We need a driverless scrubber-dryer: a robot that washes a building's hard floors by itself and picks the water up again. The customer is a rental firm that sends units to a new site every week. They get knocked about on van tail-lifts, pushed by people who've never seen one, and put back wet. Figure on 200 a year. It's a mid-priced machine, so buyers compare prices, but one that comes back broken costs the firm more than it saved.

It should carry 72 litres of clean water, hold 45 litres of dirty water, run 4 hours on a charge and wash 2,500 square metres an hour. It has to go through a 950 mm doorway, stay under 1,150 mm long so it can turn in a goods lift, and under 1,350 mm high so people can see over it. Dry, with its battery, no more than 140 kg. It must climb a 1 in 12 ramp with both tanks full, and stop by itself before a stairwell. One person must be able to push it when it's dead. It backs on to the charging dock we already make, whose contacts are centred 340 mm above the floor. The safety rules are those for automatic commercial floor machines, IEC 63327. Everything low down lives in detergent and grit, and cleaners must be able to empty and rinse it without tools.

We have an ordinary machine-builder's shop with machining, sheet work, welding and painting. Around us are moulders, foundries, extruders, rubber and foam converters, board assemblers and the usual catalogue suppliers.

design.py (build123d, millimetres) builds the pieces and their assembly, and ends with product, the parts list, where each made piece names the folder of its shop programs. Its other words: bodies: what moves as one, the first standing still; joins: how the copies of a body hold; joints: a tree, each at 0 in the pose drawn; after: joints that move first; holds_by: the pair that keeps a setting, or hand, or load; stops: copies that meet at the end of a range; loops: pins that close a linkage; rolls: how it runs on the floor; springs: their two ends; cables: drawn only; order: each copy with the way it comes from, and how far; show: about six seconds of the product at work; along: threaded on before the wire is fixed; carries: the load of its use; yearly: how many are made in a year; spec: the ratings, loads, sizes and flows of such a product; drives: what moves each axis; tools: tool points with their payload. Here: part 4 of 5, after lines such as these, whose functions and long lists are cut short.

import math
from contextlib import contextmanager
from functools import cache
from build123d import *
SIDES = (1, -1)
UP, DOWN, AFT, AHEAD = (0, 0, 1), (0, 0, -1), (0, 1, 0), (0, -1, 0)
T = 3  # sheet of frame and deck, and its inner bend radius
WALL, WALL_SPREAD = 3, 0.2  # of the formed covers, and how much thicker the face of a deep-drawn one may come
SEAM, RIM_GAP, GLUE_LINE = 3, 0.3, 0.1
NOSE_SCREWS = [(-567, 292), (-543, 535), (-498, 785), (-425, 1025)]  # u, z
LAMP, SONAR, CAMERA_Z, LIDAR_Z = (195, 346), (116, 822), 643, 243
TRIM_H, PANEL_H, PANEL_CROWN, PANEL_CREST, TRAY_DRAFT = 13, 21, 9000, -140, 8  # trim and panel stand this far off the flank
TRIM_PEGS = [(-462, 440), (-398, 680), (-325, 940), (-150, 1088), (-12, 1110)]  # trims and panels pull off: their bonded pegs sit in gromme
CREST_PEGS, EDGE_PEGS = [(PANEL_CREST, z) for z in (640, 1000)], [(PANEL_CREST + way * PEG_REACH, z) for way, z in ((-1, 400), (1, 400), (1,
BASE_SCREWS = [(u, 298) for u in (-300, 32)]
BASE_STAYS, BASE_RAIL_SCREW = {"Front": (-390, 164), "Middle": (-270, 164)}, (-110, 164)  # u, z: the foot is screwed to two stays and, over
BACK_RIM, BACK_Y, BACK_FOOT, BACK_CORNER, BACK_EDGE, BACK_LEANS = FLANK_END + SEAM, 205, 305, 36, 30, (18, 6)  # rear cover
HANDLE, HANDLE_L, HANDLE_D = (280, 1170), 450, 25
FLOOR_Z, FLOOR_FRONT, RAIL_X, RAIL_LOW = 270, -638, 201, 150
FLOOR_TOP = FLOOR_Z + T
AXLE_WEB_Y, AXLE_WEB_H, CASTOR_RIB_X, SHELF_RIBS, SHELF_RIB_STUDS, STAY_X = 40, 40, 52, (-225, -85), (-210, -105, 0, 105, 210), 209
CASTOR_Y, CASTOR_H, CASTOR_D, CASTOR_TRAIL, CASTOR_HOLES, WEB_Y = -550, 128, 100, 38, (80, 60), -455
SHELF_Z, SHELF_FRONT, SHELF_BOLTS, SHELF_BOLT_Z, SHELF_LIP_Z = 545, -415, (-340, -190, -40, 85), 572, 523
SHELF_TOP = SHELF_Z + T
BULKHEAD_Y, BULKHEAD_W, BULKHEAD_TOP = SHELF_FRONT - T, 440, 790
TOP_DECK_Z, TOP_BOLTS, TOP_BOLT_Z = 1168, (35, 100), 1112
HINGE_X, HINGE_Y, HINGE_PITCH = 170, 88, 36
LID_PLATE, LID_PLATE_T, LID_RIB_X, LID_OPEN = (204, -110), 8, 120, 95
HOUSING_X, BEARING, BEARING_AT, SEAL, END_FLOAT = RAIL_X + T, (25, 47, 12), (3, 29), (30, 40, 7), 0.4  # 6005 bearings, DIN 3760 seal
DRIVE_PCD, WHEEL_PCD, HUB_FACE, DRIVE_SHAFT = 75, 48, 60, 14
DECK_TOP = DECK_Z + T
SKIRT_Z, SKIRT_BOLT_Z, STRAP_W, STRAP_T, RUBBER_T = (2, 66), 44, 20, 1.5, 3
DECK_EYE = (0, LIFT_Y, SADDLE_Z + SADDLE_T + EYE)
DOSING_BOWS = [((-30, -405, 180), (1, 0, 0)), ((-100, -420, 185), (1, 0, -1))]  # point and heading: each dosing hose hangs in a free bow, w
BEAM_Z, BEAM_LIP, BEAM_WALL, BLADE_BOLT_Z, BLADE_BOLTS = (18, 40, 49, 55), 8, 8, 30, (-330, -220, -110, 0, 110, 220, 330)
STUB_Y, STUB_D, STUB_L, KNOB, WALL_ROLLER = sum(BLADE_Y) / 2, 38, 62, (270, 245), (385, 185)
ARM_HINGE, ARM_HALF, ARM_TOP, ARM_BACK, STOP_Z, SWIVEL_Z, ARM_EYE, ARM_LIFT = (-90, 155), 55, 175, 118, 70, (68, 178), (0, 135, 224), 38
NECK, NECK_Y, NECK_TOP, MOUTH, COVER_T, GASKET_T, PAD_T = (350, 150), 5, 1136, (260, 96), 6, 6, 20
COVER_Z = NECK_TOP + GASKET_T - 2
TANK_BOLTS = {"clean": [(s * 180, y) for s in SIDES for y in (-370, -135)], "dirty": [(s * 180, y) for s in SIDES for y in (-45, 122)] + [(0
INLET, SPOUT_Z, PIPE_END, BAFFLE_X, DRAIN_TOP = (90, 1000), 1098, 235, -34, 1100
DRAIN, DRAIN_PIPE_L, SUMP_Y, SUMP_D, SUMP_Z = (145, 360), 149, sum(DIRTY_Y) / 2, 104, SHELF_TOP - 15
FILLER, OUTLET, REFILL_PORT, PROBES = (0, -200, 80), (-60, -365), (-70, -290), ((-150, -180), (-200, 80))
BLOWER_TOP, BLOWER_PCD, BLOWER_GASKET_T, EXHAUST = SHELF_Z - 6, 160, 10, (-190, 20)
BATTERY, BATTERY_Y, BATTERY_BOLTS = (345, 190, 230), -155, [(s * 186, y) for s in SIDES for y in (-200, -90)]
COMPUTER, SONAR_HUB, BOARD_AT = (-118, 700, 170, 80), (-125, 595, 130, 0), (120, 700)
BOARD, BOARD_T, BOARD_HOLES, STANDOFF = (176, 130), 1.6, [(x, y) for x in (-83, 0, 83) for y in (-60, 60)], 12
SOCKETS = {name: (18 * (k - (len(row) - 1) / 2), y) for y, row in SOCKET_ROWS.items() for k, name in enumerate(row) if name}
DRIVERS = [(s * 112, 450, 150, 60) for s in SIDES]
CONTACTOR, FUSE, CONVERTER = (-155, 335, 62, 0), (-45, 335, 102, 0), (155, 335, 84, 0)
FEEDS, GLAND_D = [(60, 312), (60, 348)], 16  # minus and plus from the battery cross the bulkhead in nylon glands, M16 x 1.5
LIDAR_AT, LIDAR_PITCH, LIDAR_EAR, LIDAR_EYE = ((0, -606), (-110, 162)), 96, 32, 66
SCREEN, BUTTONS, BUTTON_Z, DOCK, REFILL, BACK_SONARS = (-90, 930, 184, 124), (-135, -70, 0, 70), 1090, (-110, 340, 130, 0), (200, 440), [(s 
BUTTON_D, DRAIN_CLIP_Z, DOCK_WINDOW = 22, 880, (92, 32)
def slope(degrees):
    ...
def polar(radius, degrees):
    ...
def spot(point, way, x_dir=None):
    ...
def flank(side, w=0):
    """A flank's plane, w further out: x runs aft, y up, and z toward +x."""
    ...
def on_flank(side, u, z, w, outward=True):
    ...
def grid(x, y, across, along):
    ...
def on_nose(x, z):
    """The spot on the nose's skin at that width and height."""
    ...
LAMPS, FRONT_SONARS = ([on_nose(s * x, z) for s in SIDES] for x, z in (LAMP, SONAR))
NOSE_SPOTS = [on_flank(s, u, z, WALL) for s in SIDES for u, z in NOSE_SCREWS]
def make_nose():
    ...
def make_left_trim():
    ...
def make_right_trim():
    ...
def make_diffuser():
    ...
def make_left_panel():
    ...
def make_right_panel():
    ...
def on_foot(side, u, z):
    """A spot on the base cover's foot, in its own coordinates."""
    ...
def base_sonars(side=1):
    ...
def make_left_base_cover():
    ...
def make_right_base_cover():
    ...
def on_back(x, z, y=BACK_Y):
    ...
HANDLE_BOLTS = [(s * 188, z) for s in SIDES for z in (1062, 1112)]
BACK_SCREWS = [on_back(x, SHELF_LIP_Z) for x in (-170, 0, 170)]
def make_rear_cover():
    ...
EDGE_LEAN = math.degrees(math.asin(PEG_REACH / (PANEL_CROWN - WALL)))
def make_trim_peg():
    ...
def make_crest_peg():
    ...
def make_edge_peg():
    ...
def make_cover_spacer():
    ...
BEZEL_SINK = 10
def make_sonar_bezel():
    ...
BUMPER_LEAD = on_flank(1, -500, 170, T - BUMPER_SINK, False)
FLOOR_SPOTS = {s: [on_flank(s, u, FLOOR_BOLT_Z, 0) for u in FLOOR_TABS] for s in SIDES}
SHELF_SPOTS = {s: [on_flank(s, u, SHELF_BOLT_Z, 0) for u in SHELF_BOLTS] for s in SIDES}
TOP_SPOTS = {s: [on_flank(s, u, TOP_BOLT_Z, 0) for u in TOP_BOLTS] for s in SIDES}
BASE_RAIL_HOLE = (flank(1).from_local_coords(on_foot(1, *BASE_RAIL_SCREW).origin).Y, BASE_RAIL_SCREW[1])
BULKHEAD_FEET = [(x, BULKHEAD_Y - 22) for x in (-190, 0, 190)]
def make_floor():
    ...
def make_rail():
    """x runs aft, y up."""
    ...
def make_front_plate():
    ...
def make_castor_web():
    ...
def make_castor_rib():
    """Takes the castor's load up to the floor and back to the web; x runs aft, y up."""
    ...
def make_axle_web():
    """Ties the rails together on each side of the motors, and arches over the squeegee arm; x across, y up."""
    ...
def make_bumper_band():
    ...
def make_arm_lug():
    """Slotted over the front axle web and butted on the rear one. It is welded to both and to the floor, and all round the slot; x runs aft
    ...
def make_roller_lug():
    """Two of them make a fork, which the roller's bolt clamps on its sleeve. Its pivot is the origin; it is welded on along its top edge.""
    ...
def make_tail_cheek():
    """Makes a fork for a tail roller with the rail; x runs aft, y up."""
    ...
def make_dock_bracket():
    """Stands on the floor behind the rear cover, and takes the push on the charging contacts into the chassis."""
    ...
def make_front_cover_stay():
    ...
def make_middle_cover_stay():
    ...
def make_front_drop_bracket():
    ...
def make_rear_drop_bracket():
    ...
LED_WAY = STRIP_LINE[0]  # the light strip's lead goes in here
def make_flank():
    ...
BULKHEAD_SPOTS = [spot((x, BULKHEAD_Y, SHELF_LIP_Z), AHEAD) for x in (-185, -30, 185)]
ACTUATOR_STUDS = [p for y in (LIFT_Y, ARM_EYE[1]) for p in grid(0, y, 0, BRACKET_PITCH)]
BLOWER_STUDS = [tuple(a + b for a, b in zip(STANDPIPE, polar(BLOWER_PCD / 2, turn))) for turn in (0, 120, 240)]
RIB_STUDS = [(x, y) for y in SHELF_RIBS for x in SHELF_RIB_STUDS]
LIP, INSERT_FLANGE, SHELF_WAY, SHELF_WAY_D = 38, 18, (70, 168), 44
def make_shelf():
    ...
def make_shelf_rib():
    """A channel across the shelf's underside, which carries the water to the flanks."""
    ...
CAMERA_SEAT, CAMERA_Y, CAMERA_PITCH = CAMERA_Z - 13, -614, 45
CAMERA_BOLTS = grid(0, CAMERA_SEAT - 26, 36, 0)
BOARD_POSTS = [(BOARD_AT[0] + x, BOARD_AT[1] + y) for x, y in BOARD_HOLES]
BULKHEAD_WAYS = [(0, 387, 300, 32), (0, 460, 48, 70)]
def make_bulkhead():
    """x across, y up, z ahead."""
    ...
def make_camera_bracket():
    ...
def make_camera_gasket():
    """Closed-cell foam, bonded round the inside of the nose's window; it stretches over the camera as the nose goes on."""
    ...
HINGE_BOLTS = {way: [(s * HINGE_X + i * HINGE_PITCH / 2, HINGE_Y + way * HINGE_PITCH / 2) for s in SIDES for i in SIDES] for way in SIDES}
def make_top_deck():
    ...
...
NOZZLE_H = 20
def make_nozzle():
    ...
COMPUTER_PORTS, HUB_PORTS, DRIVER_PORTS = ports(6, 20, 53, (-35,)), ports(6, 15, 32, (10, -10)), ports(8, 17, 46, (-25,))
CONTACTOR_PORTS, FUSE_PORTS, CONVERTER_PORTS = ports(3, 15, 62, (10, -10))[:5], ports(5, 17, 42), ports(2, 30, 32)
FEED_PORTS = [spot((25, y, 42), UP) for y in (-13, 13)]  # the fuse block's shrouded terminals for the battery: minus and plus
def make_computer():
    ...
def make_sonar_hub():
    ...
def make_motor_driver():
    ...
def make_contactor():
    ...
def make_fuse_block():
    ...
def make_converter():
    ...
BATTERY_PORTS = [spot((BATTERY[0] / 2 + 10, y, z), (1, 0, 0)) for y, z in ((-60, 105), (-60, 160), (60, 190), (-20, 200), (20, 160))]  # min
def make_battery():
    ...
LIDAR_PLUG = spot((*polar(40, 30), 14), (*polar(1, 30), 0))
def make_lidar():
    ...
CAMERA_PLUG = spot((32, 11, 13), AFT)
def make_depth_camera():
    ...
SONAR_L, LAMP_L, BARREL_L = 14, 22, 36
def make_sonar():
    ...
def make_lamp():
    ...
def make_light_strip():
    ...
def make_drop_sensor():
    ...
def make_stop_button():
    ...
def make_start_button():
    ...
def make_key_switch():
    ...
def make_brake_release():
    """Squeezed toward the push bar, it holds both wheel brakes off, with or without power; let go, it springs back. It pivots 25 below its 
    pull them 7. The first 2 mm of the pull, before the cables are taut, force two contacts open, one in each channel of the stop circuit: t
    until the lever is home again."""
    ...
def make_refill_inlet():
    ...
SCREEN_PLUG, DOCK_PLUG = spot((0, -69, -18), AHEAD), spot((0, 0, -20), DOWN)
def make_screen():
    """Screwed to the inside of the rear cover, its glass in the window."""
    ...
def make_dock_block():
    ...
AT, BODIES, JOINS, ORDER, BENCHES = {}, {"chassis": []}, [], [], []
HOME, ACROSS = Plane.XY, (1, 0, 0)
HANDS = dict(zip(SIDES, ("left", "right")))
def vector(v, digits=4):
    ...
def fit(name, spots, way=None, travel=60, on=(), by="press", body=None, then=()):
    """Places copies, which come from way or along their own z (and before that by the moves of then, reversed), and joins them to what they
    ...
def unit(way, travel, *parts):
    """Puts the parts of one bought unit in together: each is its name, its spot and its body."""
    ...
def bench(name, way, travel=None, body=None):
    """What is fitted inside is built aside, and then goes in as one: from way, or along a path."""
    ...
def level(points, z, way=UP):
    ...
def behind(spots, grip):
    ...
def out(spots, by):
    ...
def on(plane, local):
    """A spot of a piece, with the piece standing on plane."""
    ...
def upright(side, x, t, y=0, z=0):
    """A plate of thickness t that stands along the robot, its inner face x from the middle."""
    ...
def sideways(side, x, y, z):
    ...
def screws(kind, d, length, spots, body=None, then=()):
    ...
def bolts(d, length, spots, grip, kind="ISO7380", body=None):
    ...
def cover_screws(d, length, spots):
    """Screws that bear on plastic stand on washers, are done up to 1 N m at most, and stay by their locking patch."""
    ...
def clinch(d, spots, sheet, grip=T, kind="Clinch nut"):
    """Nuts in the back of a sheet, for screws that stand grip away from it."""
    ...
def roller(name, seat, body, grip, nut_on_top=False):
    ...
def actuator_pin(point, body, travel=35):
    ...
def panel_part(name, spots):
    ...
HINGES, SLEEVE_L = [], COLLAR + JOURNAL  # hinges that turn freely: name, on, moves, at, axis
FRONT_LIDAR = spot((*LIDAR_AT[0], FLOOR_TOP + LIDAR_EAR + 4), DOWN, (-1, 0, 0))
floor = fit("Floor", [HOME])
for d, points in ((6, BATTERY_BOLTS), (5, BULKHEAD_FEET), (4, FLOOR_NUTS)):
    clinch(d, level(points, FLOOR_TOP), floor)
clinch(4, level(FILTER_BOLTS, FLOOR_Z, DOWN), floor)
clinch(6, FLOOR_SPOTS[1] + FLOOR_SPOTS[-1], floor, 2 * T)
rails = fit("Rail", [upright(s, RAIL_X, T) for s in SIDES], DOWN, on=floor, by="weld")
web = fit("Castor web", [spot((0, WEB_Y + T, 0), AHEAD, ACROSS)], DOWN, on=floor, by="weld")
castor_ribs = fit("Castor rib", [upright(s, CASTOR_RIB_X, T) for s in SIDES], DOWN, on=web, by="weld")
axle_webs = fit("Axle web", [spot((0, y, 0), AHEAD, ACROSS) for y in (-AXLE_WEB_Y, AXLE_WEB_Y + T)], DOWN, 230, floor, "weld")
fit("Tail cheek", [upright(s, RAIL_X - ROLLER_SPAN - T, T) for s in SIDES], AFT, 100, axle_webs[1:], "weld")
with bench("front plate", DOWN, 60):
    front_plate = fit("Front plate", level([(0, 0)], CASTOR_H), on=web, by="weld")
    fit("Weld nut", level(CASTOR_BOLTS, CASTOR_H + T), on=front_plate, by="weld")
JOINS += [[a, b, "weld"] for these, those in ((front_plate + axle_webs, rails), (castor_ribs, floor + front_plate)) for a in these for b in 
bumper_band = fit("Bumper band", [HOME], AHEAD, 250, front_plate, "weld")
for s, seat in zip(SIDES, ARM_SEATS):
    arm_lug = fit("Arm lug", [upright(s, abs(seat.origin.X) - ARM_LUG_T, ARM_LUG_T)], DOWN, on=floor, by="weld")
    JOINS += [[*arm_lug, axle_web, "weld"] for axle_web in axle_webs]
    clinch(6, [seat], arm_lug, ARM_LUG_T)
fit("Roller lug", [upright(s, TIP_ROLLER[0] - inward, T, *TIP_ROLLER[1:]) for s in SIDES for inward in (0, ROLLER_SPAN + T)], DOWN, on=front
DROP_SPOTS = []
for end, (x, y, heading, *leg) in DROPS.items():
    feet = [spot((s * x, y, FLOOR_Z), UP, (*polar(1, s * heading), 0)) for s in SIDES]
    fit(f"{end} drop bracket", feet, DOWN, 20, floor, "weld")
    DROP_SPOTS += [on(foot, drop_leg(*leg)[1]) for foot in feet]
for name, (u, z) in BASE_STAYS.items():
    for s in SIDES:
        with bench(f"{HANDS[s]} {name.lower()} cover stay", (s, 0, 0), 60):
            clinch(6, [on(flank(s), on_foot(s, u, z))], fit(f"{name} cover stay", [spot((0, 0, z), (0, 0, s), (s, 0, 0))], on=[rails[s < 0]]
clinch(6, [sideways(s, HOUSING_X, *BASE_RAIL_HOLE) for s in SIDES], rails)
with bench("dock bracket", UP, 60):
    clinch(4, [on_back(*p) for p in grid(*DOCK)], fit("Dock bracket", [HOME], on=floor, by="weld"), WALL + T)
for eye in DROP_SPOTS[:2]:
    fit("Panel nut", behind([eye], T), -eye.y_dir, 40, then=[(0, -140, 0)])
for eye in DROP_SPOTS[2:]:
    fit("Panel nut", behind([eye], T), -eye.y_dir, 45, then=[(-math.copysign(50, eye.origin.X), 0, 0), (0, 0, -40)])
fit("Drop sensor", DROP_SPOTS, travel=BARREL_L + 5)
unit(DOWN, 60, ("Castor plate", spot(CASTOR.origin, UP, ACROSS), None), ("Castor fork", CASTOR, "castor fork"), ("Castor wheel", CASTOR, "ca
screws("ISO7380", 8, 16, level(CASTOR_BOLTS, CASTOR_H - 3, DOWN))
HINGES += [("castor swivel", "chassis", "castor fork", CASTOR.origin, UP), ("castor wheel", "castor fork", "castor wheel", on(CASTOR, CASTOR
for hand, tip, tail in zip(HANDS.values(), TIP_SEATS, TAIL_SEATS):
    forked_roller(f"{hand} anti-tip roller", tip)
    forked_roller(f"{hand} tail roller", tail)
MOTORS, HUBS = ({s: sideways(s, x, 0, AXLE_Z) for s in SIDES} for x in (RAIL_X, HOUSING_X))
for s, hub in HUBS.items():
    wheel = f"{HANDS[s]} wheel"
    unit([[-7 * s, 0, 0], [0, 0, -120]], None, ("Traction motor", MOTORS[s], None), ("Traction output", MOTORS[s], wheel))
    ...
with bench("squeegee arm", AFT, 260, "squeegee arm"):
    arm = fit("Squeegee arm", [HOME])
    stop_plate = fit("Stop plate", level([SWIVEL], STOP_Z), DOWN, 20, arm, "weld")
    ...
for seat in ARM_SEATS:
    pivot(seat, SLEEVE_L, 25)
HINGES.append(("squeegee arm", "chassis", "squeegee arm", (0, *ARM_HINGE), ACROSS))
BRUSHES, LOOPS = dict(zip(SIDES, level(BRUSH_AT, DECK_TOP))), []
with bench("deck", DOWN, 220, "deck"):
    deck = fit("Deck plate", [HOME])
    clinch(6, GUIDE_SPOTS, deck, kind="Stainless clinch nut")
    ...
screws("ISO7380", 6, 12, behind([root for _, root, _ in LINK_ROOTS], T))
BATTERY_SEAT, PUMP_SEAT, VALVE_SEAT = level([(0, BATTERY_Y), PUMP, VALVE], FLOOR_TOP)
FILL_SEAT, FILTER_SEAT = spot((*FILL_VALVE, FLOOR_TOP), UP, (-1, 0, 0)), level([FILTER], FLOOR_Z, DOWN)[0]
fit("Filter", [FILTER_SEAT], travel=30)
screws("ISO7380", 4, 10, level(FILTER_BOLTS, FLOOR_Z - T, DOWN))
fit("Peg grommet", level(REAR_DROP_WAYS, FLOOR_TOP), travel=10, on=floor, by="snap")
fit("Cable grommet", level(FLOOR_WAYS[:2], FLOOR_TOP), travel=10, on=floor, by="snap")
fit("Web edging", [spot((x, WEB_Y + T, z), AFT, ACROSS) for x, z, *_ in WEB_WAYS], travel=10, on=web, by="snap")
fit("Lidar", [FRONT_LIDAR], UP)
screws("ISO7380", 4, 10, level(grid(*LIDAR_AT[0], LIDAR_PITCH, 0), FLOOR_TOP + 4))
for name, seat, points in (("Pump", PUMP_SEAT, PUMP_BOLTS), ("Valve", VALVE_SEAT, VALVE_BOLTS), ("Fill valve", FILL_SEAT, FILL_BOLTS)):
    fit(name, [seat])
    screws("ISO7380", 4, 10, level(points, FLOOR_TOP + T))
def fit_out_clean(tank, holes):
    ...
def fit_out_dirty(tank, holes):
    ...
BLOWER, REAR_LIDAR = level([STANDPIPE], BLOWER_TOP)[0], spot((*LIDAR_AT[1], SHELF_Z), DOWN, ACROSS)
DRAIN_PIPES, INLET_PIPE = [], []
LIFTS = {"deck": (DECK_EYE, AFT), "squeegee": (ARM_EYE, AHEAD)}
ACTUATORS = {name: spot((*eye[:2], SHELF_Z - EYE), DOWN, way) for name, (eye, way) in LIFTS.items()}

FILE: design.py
with bench("shelf", UP, 430):
    shelf = fit("Shelf", [HOME])
    fit("Stud M6x16", level(ACTUATOR_STUDS + RIB_STUDS, SHELF_TOP, DOWN), UP, 20, shelf)
    fit("Stud M6x25", level(BLOWER_STUDS, SHELF_TOP, DOWN), UP, 30, shelf)
    clinch(5, BULKHEAD_SPOTS, shelf, 2 * T)
    clinch(5, BACK_SCREWS, shelf, WALL + T)
    clinch(4, level(grid(*LIDAR_AT[1], LIDAR_PITCH, 0), SHELF_Z, DOWN), shelf)
    clinch(6, SHELF_SPOTS[1] + SHELF_SPOTS[-1], shelf, 2 * T)
    fit("Shelf grommet", level([SHELF_WAY], SHELF_TOP), travel=10, on=shelf, by="snap")
    fit("Shelf rib", level([(0, y) for y in SHELF_RIBS], SHELF_Z), DOWN)
    fit("Lock nut M6", level(RIB_STUDS, SHELF_Z - T, DOWN), travel=30)
    for name, key, fit_out in (("Clean tank", "clean", fit_out_clean), ("Recovery tank", "dirty", fit_out_dirty)):
        holes = {kind: spots for kind, (spots, _) in TANK_HOLES[key].items()}
        with bench(name.lower(), UP, 320):
            tank = fit(name, [HOME])
            fit("Tank insert", holes["insert"], travel=20, on=tank, by="weld")
            fit("Level probe", holes["probe"], travel=550, on=fit("Probe grommet", holes["probe"], travel=12, on=tank, by="snap"))
            fit_out(tank, holes)
        fit("Washer M8", level(TANK_BOLTS[key], SHELF_Z, DOWN), travel=17)
        screws("ISO7380", 8, 16, level(TANK_BOLTS[key], SHELF_Z - WASHERS[8][2], DOWN))
    with bench("blower", DOWN, 60):
        blower = unit(DOWN, 60, ("Blower", BLOWER, None), ("Impeller", BLOWER, "impeller"))
        fit("Blower gasket", [BLOWER], on=blower[:1], by="glue")
    fit("Lock nut M6", level(BLOWER_STUDS, BLOWER_TOP - T, DOWN), travel=20)
    fit("Muffler", level([EXHAUST], on(BLOWER, BLOWER_OUTLET).origin.Z), (-1, 0, 0), on=blower[:1])
    fit("Actuator bracket", level([eye for eye, _ in LIFTS.values()], SHELF_Z, DOWN))
    fit("Lock nut M6", level(ACTUATOR_STUDS, SHELF_Z - T, DOWN), travel=20)
    for name, top in ACTUATORS.items():
        unit(DOWN, 60, ("Actuator", top, f"{name} actuator"), ("Actuator rod", spot(LIFTS[name][0], DOWN, top.x_dir), f"{name} rod"))
        actuator_pin(top.origin, "chassis")
        HINGES.append((f"{name} actuator", "chassis", f"{name} actuator", top.origin, ACROSS))
    fit("Lidar spacer", level(grid(*LIDAR_AT[1], LIDAR_PITCH, 0), SHELF_Z, DOWN))
    fit("Lidar", [REAR_LIDAR])
    screws("ISO7380", 4, 45, level(grid(*LIDAR_AT[1], LIDAR_PITCH, 0), SHELF_Z - LIDAR_EAR - 4, DOWN))
actuator_pin(DECK_EYE, "saddle", RAIL_X + 40)
lift_pin = actuator_pin(ARM_EYE, "lift pin")
LOOPS += [{"between": [f"{name} rod", body], "at": vector(eye), "axis": ACROSS} for (name, (eye, _)), body in zip(LIFTS.items(), ("saddle", "lift pin"))]
HINGES.append(("impeller", "chassis", "impeller", BLOWER.offset(-70).origin, UP))


# ---- The bulkhead with the electrics
def on_bulkhead(points, ahead=0):
    return [spot((x, BULKHEAD_Y - ahead, z), AHEAD, ACROSS) for x, z, *_ in points]


BOXES = {"Computer": COMPUTER, "Sonar hub": SONAR_HUB, "Traction driver": DRIVERS[1], "Cleaning driver": DRIVERS[0], "Contactor": CONTACTOR, "Fuse block": FUSE, "Converter": CONVERTER}
BOX_BOLTS = [p for box in BOXES.values() for p in grid(*box)] + CAMERA_BOLTS
BOARD_SEAT, CAMERA = on_bulkhead([BOARD_AT], STANDOFF - T)[0], level([(0, CAMERA_Y)], CAMERA_SEAT)[0]
with bench("bulkhead", AHEAD, 90):
    bulkhead = fit("Bulkhead", on_bulkhead([(0, 0)], -T))
    clinch(4, on_bulkhead(BOX_BOLTS), bulkhead)
    fit("Standoff", on_bulkhead(BOARD_POSTS, -T), AFT, 20, bulkhead)
    fit("Cable gland", behind(on_bulkhead(FEEDS), T), travel=15)
    fit("Gland nut", on_bulkhead(FEEDS), travel=15)
    for name, way in zip(("Long edging", "Short edging"), BULKHEAD_WAYS):
        fit(name, on_bulkhead([way]), travel=10, on=bulkhead, by="snap")
screws("ISO7380", 5, 10, level(BULKHEAD_FEET, FLOOR_TOP + T), then=[(0, -120, 0)])
screws("ISO7380", 5, 10, BULKHEAD_SPOTS)
fit("Control board", [BOARD_SEAT])
screws("ISO7045", 3, 6, on_bulkhead(BOARD_POSTS, STANDOFF - T + BOARD_T))
for name, box in BOXES.items():
    fit(name, on_bulkhead([box]))
with bench("camera", AHEAD, 60):
    fit("Camera bracket", [HOME])
    fit("Depth camera", [CAMERA])
    screws("ISO7045", 3, 6, level(grid(0, CAMERA_Y, CAMERA_PITCH, 0), CAMERA_SEAT - T, DOWN))
screws("ISO7380", 4, 8, on_bulkhead(BOX_BOLTS, T))  # they end inside their nuts, 9 from the tank

# ---- The flanks, screwed on from outside
PEG_SEATS = {}
for s, hand in HANDS.items():
    with bench(f"{hand} flank", flank(s).z_dir * s, 80):
        plate = fit("Flank", [flank(s, -T * (s > 0))])
        clinch(6, [on_flank(s, *p, 0) for p in NOSE_SCREWS + BASE_SCREWS], plate)
        PEG_SEATS[s] = fit("Peg grommet", [on_flank(s, *p, 0) for p in TRIM_PEGS + CREST_PEGS + EDGE_PEGS], travel=10, on=plate, by="snap")
        fit("Light strip", [flank(s, 8 * (s < 0))], flank(s).z_dir * s, on=plate, by="glue")
    screws("ISO7380", 6, 12, SHELF_SPOTS[s] + FLOOR_SPOTS[s])

# ---- The drain runs from the sump down and aft; its collar takes the pull of the hose against the rear cover
SUMP_END = spot((DRAIN[0], SUMP_Y, DRAIN[1] + ELBOW_R + 1), DOWN, AFT)
with bench("drain", [[0, 0, -CUFF - 1], [0, 200, 0]]):
    bend = fit("Suction elbow", [SUMP_END], on=DRAIN_PIPES)
    fit("Hose clamp", [spot(SUMP_END.offset(-15).origin, DOWN, (-1, 0, 0))], travel=-20, on=bend, by="clamp")
    fit("Hose clamp", [spot((DRAIN[0], SUMP_Y + ELBOW_DROP - 15, DRAIN[1]), AFT, (-1, 0, 0))], travel=20, on=bend, by="clamp")
    DRAIN_PIPES += fit("Drain pipe", [on_back(*DRAIN, PIPE_END - DRAIN_PIPE_L)], travel=30, on=bend)
    fit("Pipe flange", [on_back(*DRAIN, BACK_Y - WALL - T - 1)], on=DRAIN_PIPES[1:], by="weld")

# ---- Top deck, rear cover and handle
with bench("top deck", AFT, 200):
    top_deck = fit("Top deck", [HOME])
    fit("Handle stay", [upright(s, STAY_X, T) for s in SIDES], DOWN, 130, top_deck, "weld")
    clinch(6, level(HINGE_BOLTS[1], TOP_DECK_Z), top_deck)
    clinch(6, TOP_SPOTS[1] + TOP_SPOTS[-1], top_deck, 2 * T)
    clinch(6, [on_back(*p) for p in HANDLE_BOLTS], top_deck, WALL + T)
screws("ISO7380", 6, 12, TOP_SPOTS[1] + TOP_SPOTS[-1])
BUTTON_SPOTS = dict(zip(("Brake release", "Key switch", "Stop button", "Start button"), (on_back(x, BUTTON_Z) for x in BUTTONS)))
SCREEN_SEAT, DOCK_SEAT = on_back(*SCREEN[:2], BACK_Y - WALL), on_back(*DOCK[:2])
with bench("rear cover", AFT, 100):
    rear_cover = fit("Rear cover", [HOME])
    for name, at in (*BUTTON_SPOTS.items(), ("Refill inlet", on_back(*REFILL))):
        panel_part(name, [at])
    SONARS = [on_back(*p) for p in BACK_SONARS]
    fit("Sonar", SONARS, travel=20, on=rear_cover, by="snap")
    fit("Screen", [SCREEN_SEAT], AHEAD, 100)
    cover_screws(4, 12, [on_back(*p) for p in grid(*SCREEN)])
    holder = fit("Hose holder", [on_back(DRAIN[0], DRAIN_CLIP_Z)])
    cover_screws(4, 12, behind([on_back(DRAIN[0], DRAIN_CLIP_Z)], WALL))
cover_screws(5, 10, BACK_SCREWS)
fit("Dock block", [DOCK_SEAT], travel=30)
screws("ISO7380", 4, 12, [on_back(*p, BACK_Y + T) for p in grid(*DOCK)])
for name, at, way, pipe in (("Suction elbow", INLET, DOWN, INLET_PIPE), ("Drain hose", DRAIN, UP, DRAIN_PIPES[1:])):
    end = spot((at[0], PIPE_END, at[1]), AFT, way)
    with bench(name.lower(), AFT, 80):
        hose = fit(name, [end], on=pipe)
        fit("Hose clamp", [end.offset(-15)], travel=-20, on=hose, by="clamp")
with bench("handle", AFT, 60):
    handle = fit("Handle tube", [spot((-HANDLE_L / 2, *HANDLE), ACROSS)])
    for s, hand in HANDS.items():
        fit(f"{hand.title()} handle bracket", [HOME], (s, 0, 0), 60, handle, "weld")
    fit("Tube plug", [sideways(s, HANDLE_L / 2, *HANDLE) for s in SIDES], travel=20, on=handle)
screws("ISO7380", 6, 16, [on_back(*p, BACK_Y + HANDLE_T) for p in HANDLE_BOLTS])

# ---- Wheels
for s, hub in HUBS.items():
    wheel, face = f"{HANDS[s]} wheel", hub.offset(HUB_FACE)
    centre = unit(hub.z_dir, 70, ("Wheel centre", face, wheel), ("Tyre", face, wheel))
    screws("ISO7380", 6, 16, [on(face, level([polar(WHEEL_PCD / 2, 45 + 90 * k)], 8)[0]) for k in range(4)], wheel)
    fit("Hub cap", [face], travel=12, on=centre[:1], body=wheel)

# ---- The battery goes in from the left and is plugged in there, and the side covers close over it
fit("Battery", [BATTERY_SEAT], ACROSS, 500)
for s in SIDES:
    screws("ISO7380", 6, 12, level([p for p in BATTERY_BOLTS if p[0] * s > 0], FLOOR_TOP + T), then=[(s * 100, 0, 0)])
for s, hand in HANDS.items():
    plane, way = flank(s), flank(s).z_dir * s
    with bench(f"{hand} base cover", way, 80):
        shell = fit(f"{hand.title()} base cover", [plane])
        fit("Cover spacer", [*(on_flank(s, *p, 0) for p in BASE_SCREWS), sideways(s, HOUSING_X, *BASE_RAIL_HOLE)], travel=-25, on=shell, by="glue")
        SONARS += [on(plane, at).offset(0.2) for at in base_sonars(s)]
        fit("Sonar", SONARS[-3:], travel=20, on=shell, by="snap")
    cover_screws(6, 25, out([*(on_flank(s, *p, TRIM_H) for p in BASE_SCREWS), sideways(s, HOUSING_X + TRIM_H, *BASE_RAIL_HOLE)], WALL_SPREAD))
    cover_screws(6, 12, out([on(plane, on_foot(s, *p)) for p in BASE_STAYS.values()], WALL_SPREAD))
    with bench(f"{hand} trim", way, 80):
        shell = fit(f"{hand.title()} trim", [plane])
        pegs = fit("Trim peg", [on_flank(s, *p, 0) for p in TRIM_PEGS], travel=-25, on=shell, by="glue")
        fit("Diffuser", [flank(s, TRIM_H + GLUE_LINE + 3 * (s < 0))], way, on=shell, by="glue")
    with bench(f"{hand} panel", way, 80):
        shell = fit(f"{hand.title()} panel", [plane])
        pegs += fit("Crest peg", [on_flank(s, *p, 0) for p in CREST_PEGS], travel=-25, on=shell, by="glue")
        pegs += fit("Edge peg", [spot(on_flank(s, u, z, 0).origin, way + plane.x_dir * math.copysign(slope(EDGE_LEAN), u - PANEL_CREST)) for u, z in EDGE_PEGS], -way, 25, shell, "glue")
    JOINS += [[*pair, "snap"] for pair in zip(pegs, PEG_SEATS[s])]

# ---- Bumper, nose and lid
fit("Bumper strip", [HOME], AHEAD, 270, bumper_band, "glue")
with bench("nose", AHEAD, 400):
    nose = fit("Nose", [HOME])
    fit("Lamp", LAMPS, travel=30, on=nose, by="snap")
    fit("Camera gasket", [spot(on_nose(0, CAMERA_Z + 1).offset(-WALL).origin, -on_nose(0, CAMERA_Z).z_dir, ACROSS)], travel=20, on=nose, by="glue")
    SONARS += out(FRONT_SONARS, 0.2 - BEZEL_SINK)
    fit("Sonar", SONARS[-2:], travel=30, on=fit("Sonar bezel", out(FRONT_SONARS, 0.2), travel=30, on=nose, by="glue"), by="snap")
cover_screws(6, 12, NOSE_SPOTS)
with bench("tank cover", UP, 150):
    cover = fit("Tank cover", level([(0, NECK_Y)], COVER_Z))
    gasket = fit("Lid gasket", level([(0, NECK_Y)], COVER_Z, DOWN), on=cover, by="glue")
    fit("Baffle", [upright(1, BAFFLE_X, COVER_T, NECK_Y, COVER_Z)], DOWN, on=cover, by="glue")
    fit("Cover spacer", level(grid(0, NECK_Y, MOUTH[0] - 24, 0), COVER_Z, DOWN), on=cover, by="glue")  # they and the baffle set it in the mouth
    JOINS.append([*gasket, "Recovery tank-1", "rests"])
with bench("lid", UP, 60, "lid"):
    lid_plate = fit("Lid plate", level([(0, 0)], TOP_DECK_Z - LID_PLATE_T))
    fit("Lid pad", level([(s * 105, NECK_Y - 40) for s in SIDES], TOP_DECK_Z - LID_PLATE_T, DOWN), on=lid_plate, by="glue")
    for s in SIDES:
        at = spot((s * HINGE_X, HINGE_Y, TOP_DECK_Z), UP, AHEAD)
        unit(UP, 30, ("Hinge fixed leaf", at, "chassis"), ("Hinge moving leaf", at, None))
    fit("Washer M6", level(HINGE_BOLTS[-1], TOP_DECK_Z - LID_PLATE_T, DOWN), travel=8)
    bolts(6, 25, level(HINGE_BOLTS[-1], TOP_DECK_Z + 7), 7 + LID_PLATE_T + WASHERS[6][2], "ISO10642")
    ribs = fit("Lid rib", [upright(s, LID_RIB_X - LID_PLATE_T / 2, LID_PLATE_T) for s in SIDES], UP, on=lid_plate, by="glue")
    lid = fit("Lid", [HOME], UP, 100)
    JOINS += [[*lid, rib, "glue"] for rib in ribs]
screws("ISO10642", 6, 16, level(HINGE_BOLTS[1], TOP_DECK_Z + 7))

# ---- Squeegee beam
STUB_Z = BEAM_Z[3] - 12
with bench("beam", AFT, 200, "squeegee"):
    beam = fit("Squeegee beam", [HOME])
    fit("Suction stub", level([(0, STUB_Y)], STUB_Z), on=beam, by="glue")
    for k, (edge, way) in enumerate((("Front", AHEAD), ("Rear", AFT))):
        fit(f"{edge} blade", [HOME], way, 100)
        fit(f"{edge} strap", [HOME], way, 100)
        screws("ISO7380", 5, 12, blade_spots(k, RUBBER_T + STRAP_T))
    for s in SIDES:
        roller(f"{HANDS[s]} wall roller", level([(s * WALL_ROLLER[0], WALL_ROLLER[1])], BEAM_Z[3])[0], "squeegee", BEAM_Z[3] - BEAM_Z[2], nut_on_top=True)
fit("Star knob", level([(s * KNOB[0], KNOB[1]) for s in SIDES], YOKE_TOP), body="squeegee")


# ======== Cables and hoses
# Leads are tied to the frame every 150 and end in keyed plugs; hoses have ear clamps, and the suction hose a cuff at each end. Only the runs are drawn
BEND, PULL_BEND = 3.6, 7  # radius of a bend, in diameters: of a lead or hose, and of a pull cable
RED, POWER, SIGNAL, HOSE = "red rubber", "black rubber", "grey rubber", "#c8d8e0 rubber"
CABLES = []


def tie(body, point, way):
    return [body, vector(point, 2), vector(way)]


def lead(d, finish, start, end, legs="", body="chassis", tail=None, bend=BEND):
    """A cable from one terminal to another. Each of its legs runs square to a new x, y or z: a bare letter goes to the end's.
    The end sits on body; or a free loop runs on from the end to the tail, a body and its terminal."""
    radius = bend * d
    corners, last = [start.origin, start.offset(radius + 1).origin], end.offset(radius + 1).origin
    for leg in legs.split():
        corners.append(Vector(*((float(leg[1:]) if leg[1:] else b) if axis == leg[0] else a for axis, a, b in zip("xyz", corners[-1], last))))
    corners[-1:] = [last, end.origin]
    through = [tie("chassis", start.origin, start.z_dir)]
    for a, b, c in zip(corners, corners[1:], corners[2:]):
        into, away = (b - a).normalized(), (c - b).normalized()
        if into.get_angle(away) > 0.5:
            reach = min(radius, radius * slope(into.get_angle(away) / 2) + 3)
            through += [tie("chassis", b - into * reach, into), tie("chassis", b + away * reach, away)]
    through = through[:-1] if body != "chassis" else through
    through.append(tie(body, end.origin, -end.z_dir))
    CABLES.append({"d": d, "finish": finish, "through": through + ([tie(tail[0], tail[1].origin, -tail[1].z_dir)] if tail else [])})


def hose(d, finish, start, end, body="chassis", via=()):
    CABLES.append({"d": d, "finish": finish, "through": [*(tie("chassis", at.origin, at.z_dir) for at in (start, *via)), tie(body, end.origin, -end.z_dir)]})


def terminals(name, spots):
    return [on(on_bulkhead([BOXES[name]])[0], at) for at in spots]


def socket(name):
    return on(BOARD_SEAT, spot((*SOCKETS[name], BOARD_T), UP))


def back_of(at, length):
    return behind([at], length)[0]


computer, sonar_hub, contactor, fuses, converter = (terminals(*pair) for pair in (("Computer", COMPUTER_PORTS), ("Sonar hub", HUB_PORTS), ("Contactor", CONTACTOR_PORTS), ("Fuse block", FUSE_PORTS), ("Converter", CONVERTER_PORTS)))
traction, cleaning, battery = terminals("Traction driver", DRIVER_PORTS), terminals("Cleaning driver", DRIVER_PORTS), [on(BATTERY_SEAT, at) for at in BATTERY_PORTS]
outlet, refill = (spot((*p, SHELF_TOP - TAIL), DOWN) for p in (OUTLET, REFILL_PORT))
probes = [holes["probe"][0][0].offset(PROBE_HEAD) for holes in TANK_HOLES.values()]
strainer, feeds = [on(FILTER_SEAT, at) for at in FILTER_PORTS], terminals("Fuse block", FEED_PORTS)
releases = {s: spot(back_of(BUTTON_SPOTS["Brake release"], BARREL_L).origin + Vector(-3, 0, s * 3), AHEAD) for s in SIDES}
interlock = spot(back_of(BUTTON_SPOTS["Brake release"], BARREL_L).origin + Vector(4, 0, 0), AHEAD)
brush_way = {s: spot((s * 118, WEB_Y, 203), AHEAD) for s in SIDES}

hose(12, HOSE, on(PUMP_SEAT, PUMP_OUT), on(VALVE_SEAT, VALVE_IN))
for at, nozzle, bow in zip(VALVE_OUT, level(NOZZLES, DECK_TOP + NOZZLE_H), DOSING_BOWS):
    hose(8, HOSE, on(VALVE_SEAT, at), nozzle, "deck", via=[spot(*bow)])
# The suction hose is a wire-wound stretch hose, 740 long at rest and 1100 drawn out: it follows the squeegee without a loop that could hang before the rear lidar or the dock contacts.
hose(STUB_D + 6, POWER, spot((INLET[0], DRAIN_Y, INLET[1] - ELBOW_DROP), DOWN), spot((0, STUB_Y, STUB_Z + STUB_L), UP), "squeegee")

lead(12, HOSE, outlet, strainer[0], "x-230 y x z")
lead(12, HOSE, strainer[1], on(PUMP_SEAT, PUMP_IN), "z y-40 x-195 y x")
lead(12, HOSE, back_of(on_back(*REFILL), BARREL_L), on(FILL_SEAT, VALVE_IN), "y-50 z x y")
lead(12, HOSE, on(FILL_SEAT, FILL_OUT), refill, "z")
lead(9, POWER, battery[0], feeds[0], "y-345 x{} z{} y x".format(*FEEDS[0]))
lead(9, RED, battery[1], feeds[1], "y-358 x{} z{} y x".format(*FEEDS[1]))
lead(8, RED, fuses[0], contactor[3], "y-575 z400 x z y")
lead(6, RED, contactor[0], traction[0], "y-535 x-220 z x y")
lead(6, RED, contactor[1], cleaning[0], "y-535 z x y")
lead(6, POWER, fuses[1], traction[6], "z")
lead(6, POWER, fuses[2], cleaning[1], "y-535 x z y")
lead(8, POWER, traction[1], on(MOTORS[-1], MOTOR_PLUGS[0]), "y-585 z280 y-515 x-85 z185 y-445 x-20 z255 y-205 x z y")
lead(8, POWER, traction[4], on(MOTORS[1], MOTOR_PLUGS[0]), "x-10 z350 x-70 z215 y x z")
lead(7, POWER, cleaning[4], brush_way[1], "y-600 x215 z x y", tail=("deck", on(BRUSHES[1], BRUSH_PLUG)))
lead(7, POWER, cleaning[2], brush_way[-1], "z255 y-550 x z y", tail=("deck", on(BRUSHES[-1], BRUSH_PLUG)))
lead(8, POWER, on(DOCK_SEAT, DOCK_PLUG), battery[2], "y115 z525 x235 y z x")
lead(7, POWER, cleaning[3], on(BLOWER, BLOWER_PLUG), "z340 y-430 z395 y-265 z510 y z x")
lead(5, SIGNAL, traction[2], on(MOTORS[-1], MOTOR_PLUGS[1]), "y-495 x-100 z200 y-445 x-35 y x z")
lead(5, SIGNAL, traction[3], on(MOTORS[1], MOTOR_PLUGS[1]), "y-485 z325 x-80 z205 y-435 x-25 y x z")
lead(4, SIGNAL, socket("bumper"), BUMPER_LEAD, "y-505 x215 z285 y-590 z y")
lead(4, SIGNAL, socket("start button"), back_of(BUTTON_SPOTS["Start button"], BARREL_L), "z795 x225 y-95 z1120 y140 z x y")
lead(4, SIGNAL, battery[4], back_of(BUTTON_SPOTS["Key switch"], BARREL_L), "z515 y170 x55 z y140 x y")
lead(4, SIGNAL, socket("battery"), battery[3], "z720 x230 z y x")
lead(4, SIGNAL, socket("drive enable"), traction[7], "y-450 x140 z500 x y z")
lead(4, POWER, socket("precharge"), contactor[4], "y-475 z295 x-120 y-510 x z y")
lead(4, POWER, socket("fill valve"), on(FILL_SEAT, VALVE_PLUG), "z620 x-35 z375 y-405 x y z")
lead(4, POWER, releases[1], on(MOTORS[1], BRAKE_RELEASE[1]), "x-255 z225 x-30 y x z", bend=PULL_BEND)
lead(4, POWER, releases[-1], on(MOTORS[-1], BRAKE_RELEASE[-1]), "x-260 z195 x-125 y x z", bend=PULL_BEND)
lead(4, SIGNAL, socket("stop button"), back_of(BUTTON_SPOTS["Stop button"], BARREL_L), "z800 x230 y-345 z1125 y85 x y145 z y")
lead(4, SIGNAL, socket("brake release"), interlock, "z785 x232 y-290 z1130 y-30 x195 y95 x y145 z y")
lead(5, POWER, fuses[4], converter[0], "y-515 x y")
lead(5, POWER, fuses[3], socket("supply"), "y-505 z605 x z y")
lead(5, POWER, converter[1], computer[5], "y-535 z x y")
lead(4, POWER, socket("contactor"), contactor[2], "y-465 z435 x y-535 z y")
lead(4, POWER, socket("valve"), on(VALVE_SEAT, VALVE_PLUG), "z495 x-15 z430 y x z")
lead(4, POWER, socket("pump"), on(PUMP_SEAT, PUMP_PLUG), "y-465 x225 z530 y-325 x y z")
lead(5, POWER, socket("deck actuator"), on(ACTUATORS["deck"], ACTUATOR_PLUG), "y-450 z495 x z y", "deck actuator")
lead(5, POWER, socket("squeegee actuator"), on(ACTUATORS["squeegee"], ACTUATOR_PLUG), "z500 x225 z420 y-410 z515 y z x", "squeegee actuator")
lead(4, SIGNAL, socket("computer"), computer[4], "y x z")
lead(4, SIGNAL, socket("traction driver"), traction[5], "y z660 x35 z615 x z")
lead(4, SIGNAL, socket("cleaning driver"), cleaning[6], "y x z")
lead(4, SIGNAL, socket("sonar hub"), sonar_hub[5], "y z715 x-35 z x")
lead(3, SIGNAL, socket("clean probe"), probes[0], "z790 x-230 y-155 z x y")
lead(3, SIGNAL, socket("recovery probe"), probes[1], "y-445 z760 x-230 y-85 z x y")
lead(4, SIGNAL, socket("drop sensor 1"), back_of(DROP_SPOTS[1], BARREL_L), "y-510 x-105 z y")
lead(4, SIGNAL, socket("drop sensor 2"), back_of(DROP_SPOTS[3], BARREL_L), "y-450 z635 x-220 z290 y x z")
lead(4, SIGNAL, socket("drop sensor 3"), back_of(DROP_SPOTS[0], BARREL_L), "y-500 z450 x105 z y")
lead(4, SIGNAL, socket("drop sensor 4"), back_of(DROP_SPOTS[2], BARREL_L), "y-455 x230 y-425 z510 y-255 x y5 z330 y z")
lead(3, POWER, socket("left lamp"), back_of(LAMPS[0], LAMP_L), "y-465 z435 x y z")
lead(3, POWER, socket("right lamp"), back_of(LAMPS[1], LAMP_L), "y-455 z495 x y z")
lead(3, POWER, socket("left strip"), on_flank(1, *LED_WAY, 0, False), "y z635 x z")
lead(3, POWER, socket("right strip"), on_flank(-1, *LED_WAY, 0, False), "y z635 x z")
lead(4, SIGNAL, computer[3], on(CAMERA, CAMERA_PLUG), "y-505 z700 x z y")
lead(5, SIGNAL, computer[2], on(FRONT_LIDAR, LIDAR_PLUG), "y x z")
lead(5, SIGNAL, computer[1], on(REAR_LIDAR, LIDAR_PLUG), "x-225 z480 y85 x y z")
lead(5, SIGNAL, computer[0], on(SCREEN_SEAT, SCREEN_PLUG), "z810 x-225 y-80 x-10 y x z")
lead(3, SIGNAL, sonar_hub[10], back_of(SONARS[2], SONAR_L), "y-495 x105 z x y")
lead(3, SIGNAL, sonar_hub[11], back_of(SONARS[3], SONAR_L), "y-485 z440 x80 z260 x185 y x155 z x")
lead(3, SIGNAL, sonar_hub[9], back_of(SONARS[4], SONAR_L), "z500 x-220 z280 y-25 x120 z y x")
lead(3, SIGNAL, sonar_hub[6], back_of(SONARS[5], SONAR_L), "y-500 x-100 z x y")
lead(3, SIGNAL, sonar_hub[7], back_of(SONARS[6], SONAR_L), "z505 y-490 x-105 z260 x-185 y x-155 z x")
lead(3, SIGNAL, sonar_hub[8], back_of(SONARS[7], SONAR_L), "y-485 z280 x-225 y125 z x y")
lead(3, SIGNAL, sonar_hub[4], back_of(SONARS[0], SONAR_L), "y-470 x20 z480 y-405 z515 y x180 z x")
lead(3, SIGNAL, sonar_hub[0], back_of(SONARS[1], SONAR_L), "y-470 x-230 z y x")
lead(3, SIGNAL, sonar_hub[3], back_of(SONARS[8], SONAR_L), "y-480 z x y")
lead(3, SIGNAL, sonar_hub[1], back_of(SONARS[9], SONAR_L), "z640 x y z")


if __name__ == "__main__":
    assembly = Compound(children=[
        *[at * make_floor() for at in AT["Floor"]],  # Floor
        *[at * make_clinch_nut(6) for at in AT["Clinch nut M6"]],  # Clinch nut M6
        *[at * make_clinch_nut(5) for at in AT["Clinch nut M5"]],  # Clinch nut M5
        *[at * make_clinch_nut(4) for at in AT["Clinch nut M4"]],  # Clinch nut M4
        *[at * make_clinch_nut(6) for at in AT["Stainless clinch nut M6"]],  # Stainless clinch nut M6
        *[at * make_clinch_nut(5) for at in AT["Stainless clinch nut M5"]],  # Stainless clinch nut M5
        *[at * make_rail() for at in AT["Rail"]],  # Rail
        *[at * make_castor_web() for at in AT["Castor web"]],  # Castor web
        *[at * make_castor_rib() for at in AT["Castor rib"]],  # Castor rib
        *[at * make_axle_web() for at in AT["Axle web"]],  # Axle web
        *[at * make_front_plate() for at in AT["Front plate"]],  # Front plate
        *[at * make_bumper_band() for at in AT["Bumper band"]],  # Bumper band
        *[at * make_arm_lug() for at in AT["Arm lug"]],  # Arm lug
        *[at * make_roller_lug() for at in AT["Roller lug"]],  # Roller lug
        *[at * make_tail_cheek() for at in AT["Tail cheek"]],  # Tail cheek
        *[at * make_weld_nut() for at in AT["Weld nut"]],  # Weld nut
        *[at * make_front_drop_bracket() for at in AT["Front drop bracket"]],  # Front drop bracket
        *[at * make_rear_drop_bracket() for at in AT["Rear drop bracket"]],  # Rear drop bracket
        *[at * make_dock_bracket() for at in AT["Dock bracket"]],  # Dock bracket
        *[at * make_front_cover_stay() for at in AT["Front cover stay"]],  # Front cover stay
        *[at * make_middle_cover_stay() for at in AT["Middle cover stay"]],  # Middle cover stay
        *[at * make_castor_plate() for at in AT["Castor plate"]],  # Castor plate
        *[at * make_castor_fork() for at in AT["Castor fork"]],  # Castor fork
        *[at * make_castor_wheel() for at in AT["Castor wheel"]],  # Castor wheel
        *[at * make_roller_sleeve() for at in AT["Roller sleeve"]],  # Roller sleeve
        *[at * make_roller() for at in AT["Roller"]],  # Roller
        *[at * make_washer(6) for at in AT["Washer M6"]],  # Washer M6
        *[at * make_screw("ISO7380", 6, 50) for at in AT["Button screw M6x50"]],  # Button screw M6x50
        *[at * make_traction_motor() for at in AT["Traction motor"]],  # Traction motor
        *[at * make_traction_output() for at in AT["Traction output"]],  # Traction output
        *[at * make_bearing_housing() for at in AT["Bearing housing"]],  # Bearing housing
        *[at * make_bearing_outer_ring() for at in AT["Bearing outer ring"]],  # Bearing outer ring
        *[at * make_bearing_inner_ring() for at in AT["Bearing inner ring"]],  # Bearing inner ring
        *[at * make_bearing_spacer() for at in AT["Bearing spacer"]],  # Bearing spacer
        *[at * make_shaft_seal() for at in AT["Shaft seal"]],  # Shaft seal
        *[at * make_wheel_shaft() for at in AT["Wheel shaft"]],  # Wheel shaft
        *[at * make_circlip() for at in AT["Circlip"]],  # Circlip
        *[at * make_screw("ISO4762", 6, 20) for at in AT["Cap screw M6x20"]],  # Cap screw M6x20
        *[at * make_squeegee_arm() for at in AT["Squeegee arm"]],  # Squeegee arm
        *[at * make_stop_plate() for at in AT["Stop plate"]],  # Stop plate
        *[at * make_swivel_tube() for at in AT["Swivel tube"]],  # Swivel tube
        *[at * make_lift_lug() for at in AT["Lift lug"]],  # Lift lug
        *[at * make_spring_tail() for at in AT["Spring tail"]],  # Spring tail
        *[at * make_centring_spring() for at in AT["Centring spring"]],  # Centring spring
        *[at * make_screw("ISO7380", 6, 60) for at in AT["Button screw M6x60"]],  # Button screw M6x60
        *[at * make_swivel_bush() for at in AT["Swivel bush"]],  # Swivel bush
        *[at * make_pivot_bush() for at in AT["Pivot bush"]],  # Pivot bush
        *[at * make_pivot_sleeve() for at in AT["Pivot sleeve"]],  # Pivot sleeve
        *[at * make_yoke() for at in AT["Yoke"]],  # Yoke
        *[at * make_swivel_pin() for at in AT["Swivel pin"]],  # Swivel pin
        *[at * make_screw("ISO7380", 8, 16) for at in AT["Button screw M8x16"]],  # Button screw M8x16
        *[at * make_lock_nut(6) for at in AT["Lock nut M6"]],  # Lock nut M6
        *[at * make_washer(8) for at in AT["Washer M8"]],  # Washer M8
        *[at * make_actuator_bracket() for at in AT["Actuator bracket"]],  # Actuator bracket
        *[at * make_screw("ISO7380", 6, 16) for at in AT["Button screw M6x16"]],  # Button screw M6x16
        *[at * make_screw("ISO7380", 6, 25) for at in AT["Button screw M6x25"]],  # Button screw M6x25
        *[at * make_deck_plate() for at in AT["Deck plate"]],  # Deck plate
        *[at * make_skirt() for at in AT["Skirt"]],  # Skirt
        *[at * make_skirt_strap() for at in AT["Skirt strap"]],  # Skirt strap
        *[at * make_skirt_guide() for at in AT["Skirt guide"]],  # Skirt guide
        *[at * make_screw("ISO7380", 5, 8) for at in AT["Button screw M5x8"]],  # Button screw M5x8
        *[at * make_screw("ISO7380", 5, 10) for at in AT["Button screw M5x10"]],  # Button screw M5x10
        *[at * make_nozzle() for at in AT["Nozzle"]],  # Nozzle
        *[at * make_deck_lug() for at in AT["Deck lug"]],  # Deck lug
        *[at * make_link() for at in AT["Link"]],  # Link
        *[at * make_link_pin() for at in AT["Link pin"]],  # Link pin
        *[at * make_link_clip() for at in AT["Link clip"]],  # Link clip
        *[at * make_spring_post() for at in AT["Spring post"]],  # Spring post
        *[at * make_deck_spring() for at in AT["Deck spring"]],  # Deck spring
        *[at * make_saddle() for at in AT["Saddle"]],  # Saddle
        *[at * make_brush_motor() for at in AT["Brush motor"]],  # Brush motor
        *[at * make_brush_output() for at in AT["Brush output"]],  # Brush output
        *[at * make_screw("ISO7380", 6, 12) for at in AT["Button screw M6x12"]],  # Button screw M6x12
        *[at * make_brush_hub() for at in AT["Brush hub"]],  # Brush hub
        *[at * make_brush_driver() for at in AT["Brush driver"]],  # Brush driver
        *[at * make_screw("ISO7380", 5, 16) for at in AT["Button screw M5x16"]],  # Button screw M5x16
        *[at * make_brush_disc() for at in AT["Brush disc"]],  # Brush disc
        *[at * make_bristles() for at in AT["Bristles"]],  # Bristles

        *[at * make_drop_sensor() for at in AT["Drop sensor"]],  # Drop sensor
        *[at * make_panel_nut() for at in AT["Panel nut"]],  # Panel nut
        *[at * make_cable_grommet() for at in AT["Cable grommet"]],  # Cable grommet
        *[at * make_web_edging() for at in AT["Web edging"]],  # Web edging
        *[at * make_lidar() for at in AT["Lidar"]],  # Lidar
        *[at * make_screw("ISO7380", 4, 10) for at in AT["Button screw M4x10"]],  # Button screw M4x10
        *[at * make_pump() for at in AT["Pump"]],  # Pump
        *[at * make_valve() for at in AT["Valve"]],  # Valve
        *[at * make_fill_valve() for at in AT["Fill valve"]],  # Fill valve
        *[at * make_filter() for at in AT["Filter"]],  # Filter
        *[at * make_shelf() for at in AT["Shelf"]],  # Shelf
        *[at * make_stud(16) for at in AT["Stud M6x16"]],  # Stud M6x16
        *[at * make_stud(25) for at in AT["Stud M6x25"]],  # Stud M6x25
        *[at * make_shelf_grommet() for at in AT["Shelf grommet"]],  # Shelf grommet
        *[at * make_shelf_rib() for at in AT["Shelf rib"]],  # Shelf rib
        *[at * make_blower() for at in AT["Blower"]],  # Blower
        *[at * make_impeller() for at in AT["Impeller"]],  # Impeller
        *[at * make_blower_gasket() for at in AT["Blower gasket"]],  # Blower gasket
        *[at * make_muffler() for at in AT["Muffler"]],  # Muffler
        *[at * make_actuator() for at in AT["Actuator"]],  # Actuator
        *[at * make_actuator_rod() for at in AT["Actuator rod"]],  # Actuator rod
        *[at * make_actuator_pin() for at in AT["Actuator pin"]],  # Actuator pin
        *[at * make_e_clip() for at in AT["E-clip"]],  # E-clip
        *[at * make_lidar_spacer() for at in AT["Lidar spacer"]],  # Lidar spacer
        *[at * make_screw("ISO7380", 4, 45) for at in AT["Button screw M4x45"]],  # Button screw M4x45
        *[at * make_bulkhead() for at in AT["Bulkhead"]],  # Bulkhead
        *[at * make_standoff() for at in AT["Standoff"]],  # Standoff
        *[at * make_cable_gland() for at in AT["Cable gland"]],  # Cable gland
        *[at * make_gland_nut() for at in AT["Gland nut"]],  # Gland nut
        *[at * make_long_edging() for at in AT["Long edging"]],  # Long edging
        *[at * make_short_edging() for at in AT["Short edging"]],  # Short edging
        *[at * make_computer() for at in AT["Computer"]],  # Computer
        *[at * make_sonar_hub() for at in AT["Sonar hub"]],  # Sonar hub
        *[at * make_motor_driver() for at in AT["Traction driver"]],  # Traction driver
        *[at * make_motor_driver() for at in AT["Cleaning driver"]],  # Cleaning driver
        *[at * make_contactor() for at in AT["Contactor"]],  # Contactor
        *[at * make_fuse_block() for at in AT["Fuse block"]],  # Fuse block
        *[at * make_converter() for at in AT["Converter"]],  # Converter
        *[at * make_screw("ISO7380", 4, 8) for at in AT["Button screw M4x8"]],  # Button screw M4x8
        *[at * make_camera_bracket() for at in AT["Camera bracket"]],  # Camera bracket
        *[at * make_depth_camera() for at in AT["Depth camera"]],  # Depth camera
        *[at * make_camera_gasket() for at in AT["Camera gasket"]],  # Camera gasket
        *[at * make_screw("ISO7045", 3, 6) for at in AT["Pan screw M3x6"]],  # Pan screw M3x6
        *[at * make_control_board() for at in AT["Control board"]],  # Control board
        *[at * make_flank() for at in AT["Flank"]],  # Flank
        *[at * make_peg_grommet() for at in AT["Peg grommet"]],  # Peg grommet
        *[at * make_light_strip() for at in AT["Light strip"]],  # Light strip
        *[at * make_clean_tank() for at in AT["Clean tank"]],  # Clean tank
        *[at * make_tank_insert() for at in AT["Tank insert"]],  # Tank insert
        *[at * make_probe_grommet() for at in AT["Probe grommet"]],  # Probe grommet
        *[at * make_level_probe() for at in AT["Level probe"]],  # Level probe
        *[at * make_tank_fitting() for at in AT["Tank fitting"]],  # Tank fitting
        *[at * make_filler_cap() for at in AT["Filler cap"]],  # Filler cap
        *[at * make_overflow_flange() for at in AT["Overflow flange"]],  # Overflow flange
        *[at * make_overflow_pipe() for at in AT["Overflow pipe"]],  # Overflow pipe
        *[at * make_recovery_tank() for at in AT["Recovery tank"]],  # Recovery tank
        *[at * make_standpipe() for at in AT["Standpipe"]],  # Standpipe
        *[at * make_tank_pipe() for at in AT["Tank pipe"]],  # Tank pipe
        *[at * make_pipe_flange() for at in AT["Pipe flange"]],  # Pipe flange
        *[at * make_pipe_stay() for at in AT["Pipe stay"]],  # Pipe stay
        *[at * make_pipe_elbow() for at in AT["Pipe elbow"]],  # Pipe elbow
        *[at * make_riser() for at in AT["Riser"]],  # Riser
        *[at * make_spout() for at in AT["Spout"]],  # Spout
        *[at * make_drain_pipe() for at in AT["Drain pipe"]],  # Drain pipe
        *[at * make_debris_basket() for at in AT["Debris basket"]],  # Debris basket
        *[at * make_float_head() for at in AT["Float head"]],  # Float head
        *[at * make_float_cage() for at in AT["Float cage"]],  # Float cage
        *[at * make_float_ball() for at in AT["Float ball"]],  # Float ball
        *[at * make_top_deck() for at in AT["Top deck"]],  # Top deck
        *[at * make_handle_stay() for at in AT["Handle stay"]],  # Handle stay
        *[at * make_rear_cover() for at in AT["Rear cover"]],  # Rear cover
        *[at * make_key_switch() for at in AT["Key switch"]],  # Key switch
        *[at * make_brake_release() for at in AT["Brake release"]],  # Brake release
        *[at * make_stop_button() for at in AT["Stop button"]],  # Stop button
        *[at * make_start_button() for at in AT["Start button"]],  # Start button
        *[at * make_refill_inlet() for at in AT["Refill inlet"]],  # Refill inlet
        *[at * make_sonar() for at in AT["Sonar"]],  # Sonar
        *[at * make_screen() for at in AT["Screen"]],  # Screen
        *[at * make_plain_washer(4) for at in AT["Plain washer M4"]],  # Plain washer M4
        *[at * make_screw("ISO7380", 4, 12) for at in AT["Button screw M4x12"]],  # Button screw M4x12
        *[at * make_dock_block() for at in AT["Dock block"]],  # Dock block
        *[at * make_hose_holder() for at in AT["Hose holder"]],  # Hose holder
        *[at * make_plain_washer(5) for at in AT["Plain washer M5"]],  # Plain washer M5
        *[at * make_suction_elbow() for at in AT["Suction elbow"]],  # Suction elbow
        *[at * make_hose_clamp() for at in AT["Hose clamp"]],  # Hose clamp
        *[at * make_drain_hose() for at in AT["Drain hose"]],  # Drain hose
        *[at * make_handle_tube() for at in AT["Handle tube"]],  # Handle tube
        *[at * make_left_handle_bracket() for at in AT["Left handle bracket"]],  # Left handle bracket
        *[at * make_right_handle_bracket() for at in AT["Right handle bracket"]],  # Right handle bracket
        *[at * make_tube_plug() for at in AT["Tube plug"]],  # Tube plug
        *[at * make_battery() for at in AT["Battery"]],  # Battery
        *[at * make_left_base_cover() for at in AT["Left base cover"]],  # Left base cover
        *[at * make_cover_spacer() for at in AT["Cover spacer"]],  # Cover spacer
        *[at * make_plain_washer(6) for at in AT["Plain washer M6"]],  # Plain washer M6
        *[at * make_left_trim() for at in AT["Left trim"]],  # Left trim
        *[at * make_trim_peg() for at in AT["Trim peg"]],  # Trim peg
        *[at * make_diffuser() for at in AT["Diffuser"]],  # Diffuser
        *[at * make_left_panel() for at in AT["Left panel"]],  # Left panel
        *[at * make_crest_peg() for at in AT["Crest peg"]],  # Crest peg
        *[at * make_edge_peg() for at in AT["Edge peg"]],  # Edge peg
        *[at * make_right_base_cover() for at in AT["Right base cover"]],  # Right base cover
        *[at * make_right_trim() for at in AT["Right trim"]],  # Right trim
        *[at * make_right_panel() for at in AT["Right panel"]],  # Right panel
        *[at * make_bumper_strip() for at in AT["Bumper strip"]],  # Bumper strip
        *[at * make_nose() for at in AT["Nose"]],  # Nose
        *[at * make_lamp() for at in AT["Lamp"]],  # Lamp
        *[at * make_sonar_bezel() for at in AT["Sonar bezel"]],  # Sonar bezel
        *[at * make_lid_plate() for at in AT["Lid plate"]],  # Lid plate
        *[at * make_lid_gasket() for at in AT["Lid gasket"]],  # Lid gasket
        *[at * make_tank_cover() for at in AT["Tank cover"]],  # Tank cover
        *[at * make_baffle() for at in AT["Baffle"]],  # Baffle
        *[at * make_lid_pad() for at in AT["Lid pad"]],  # Lid pad
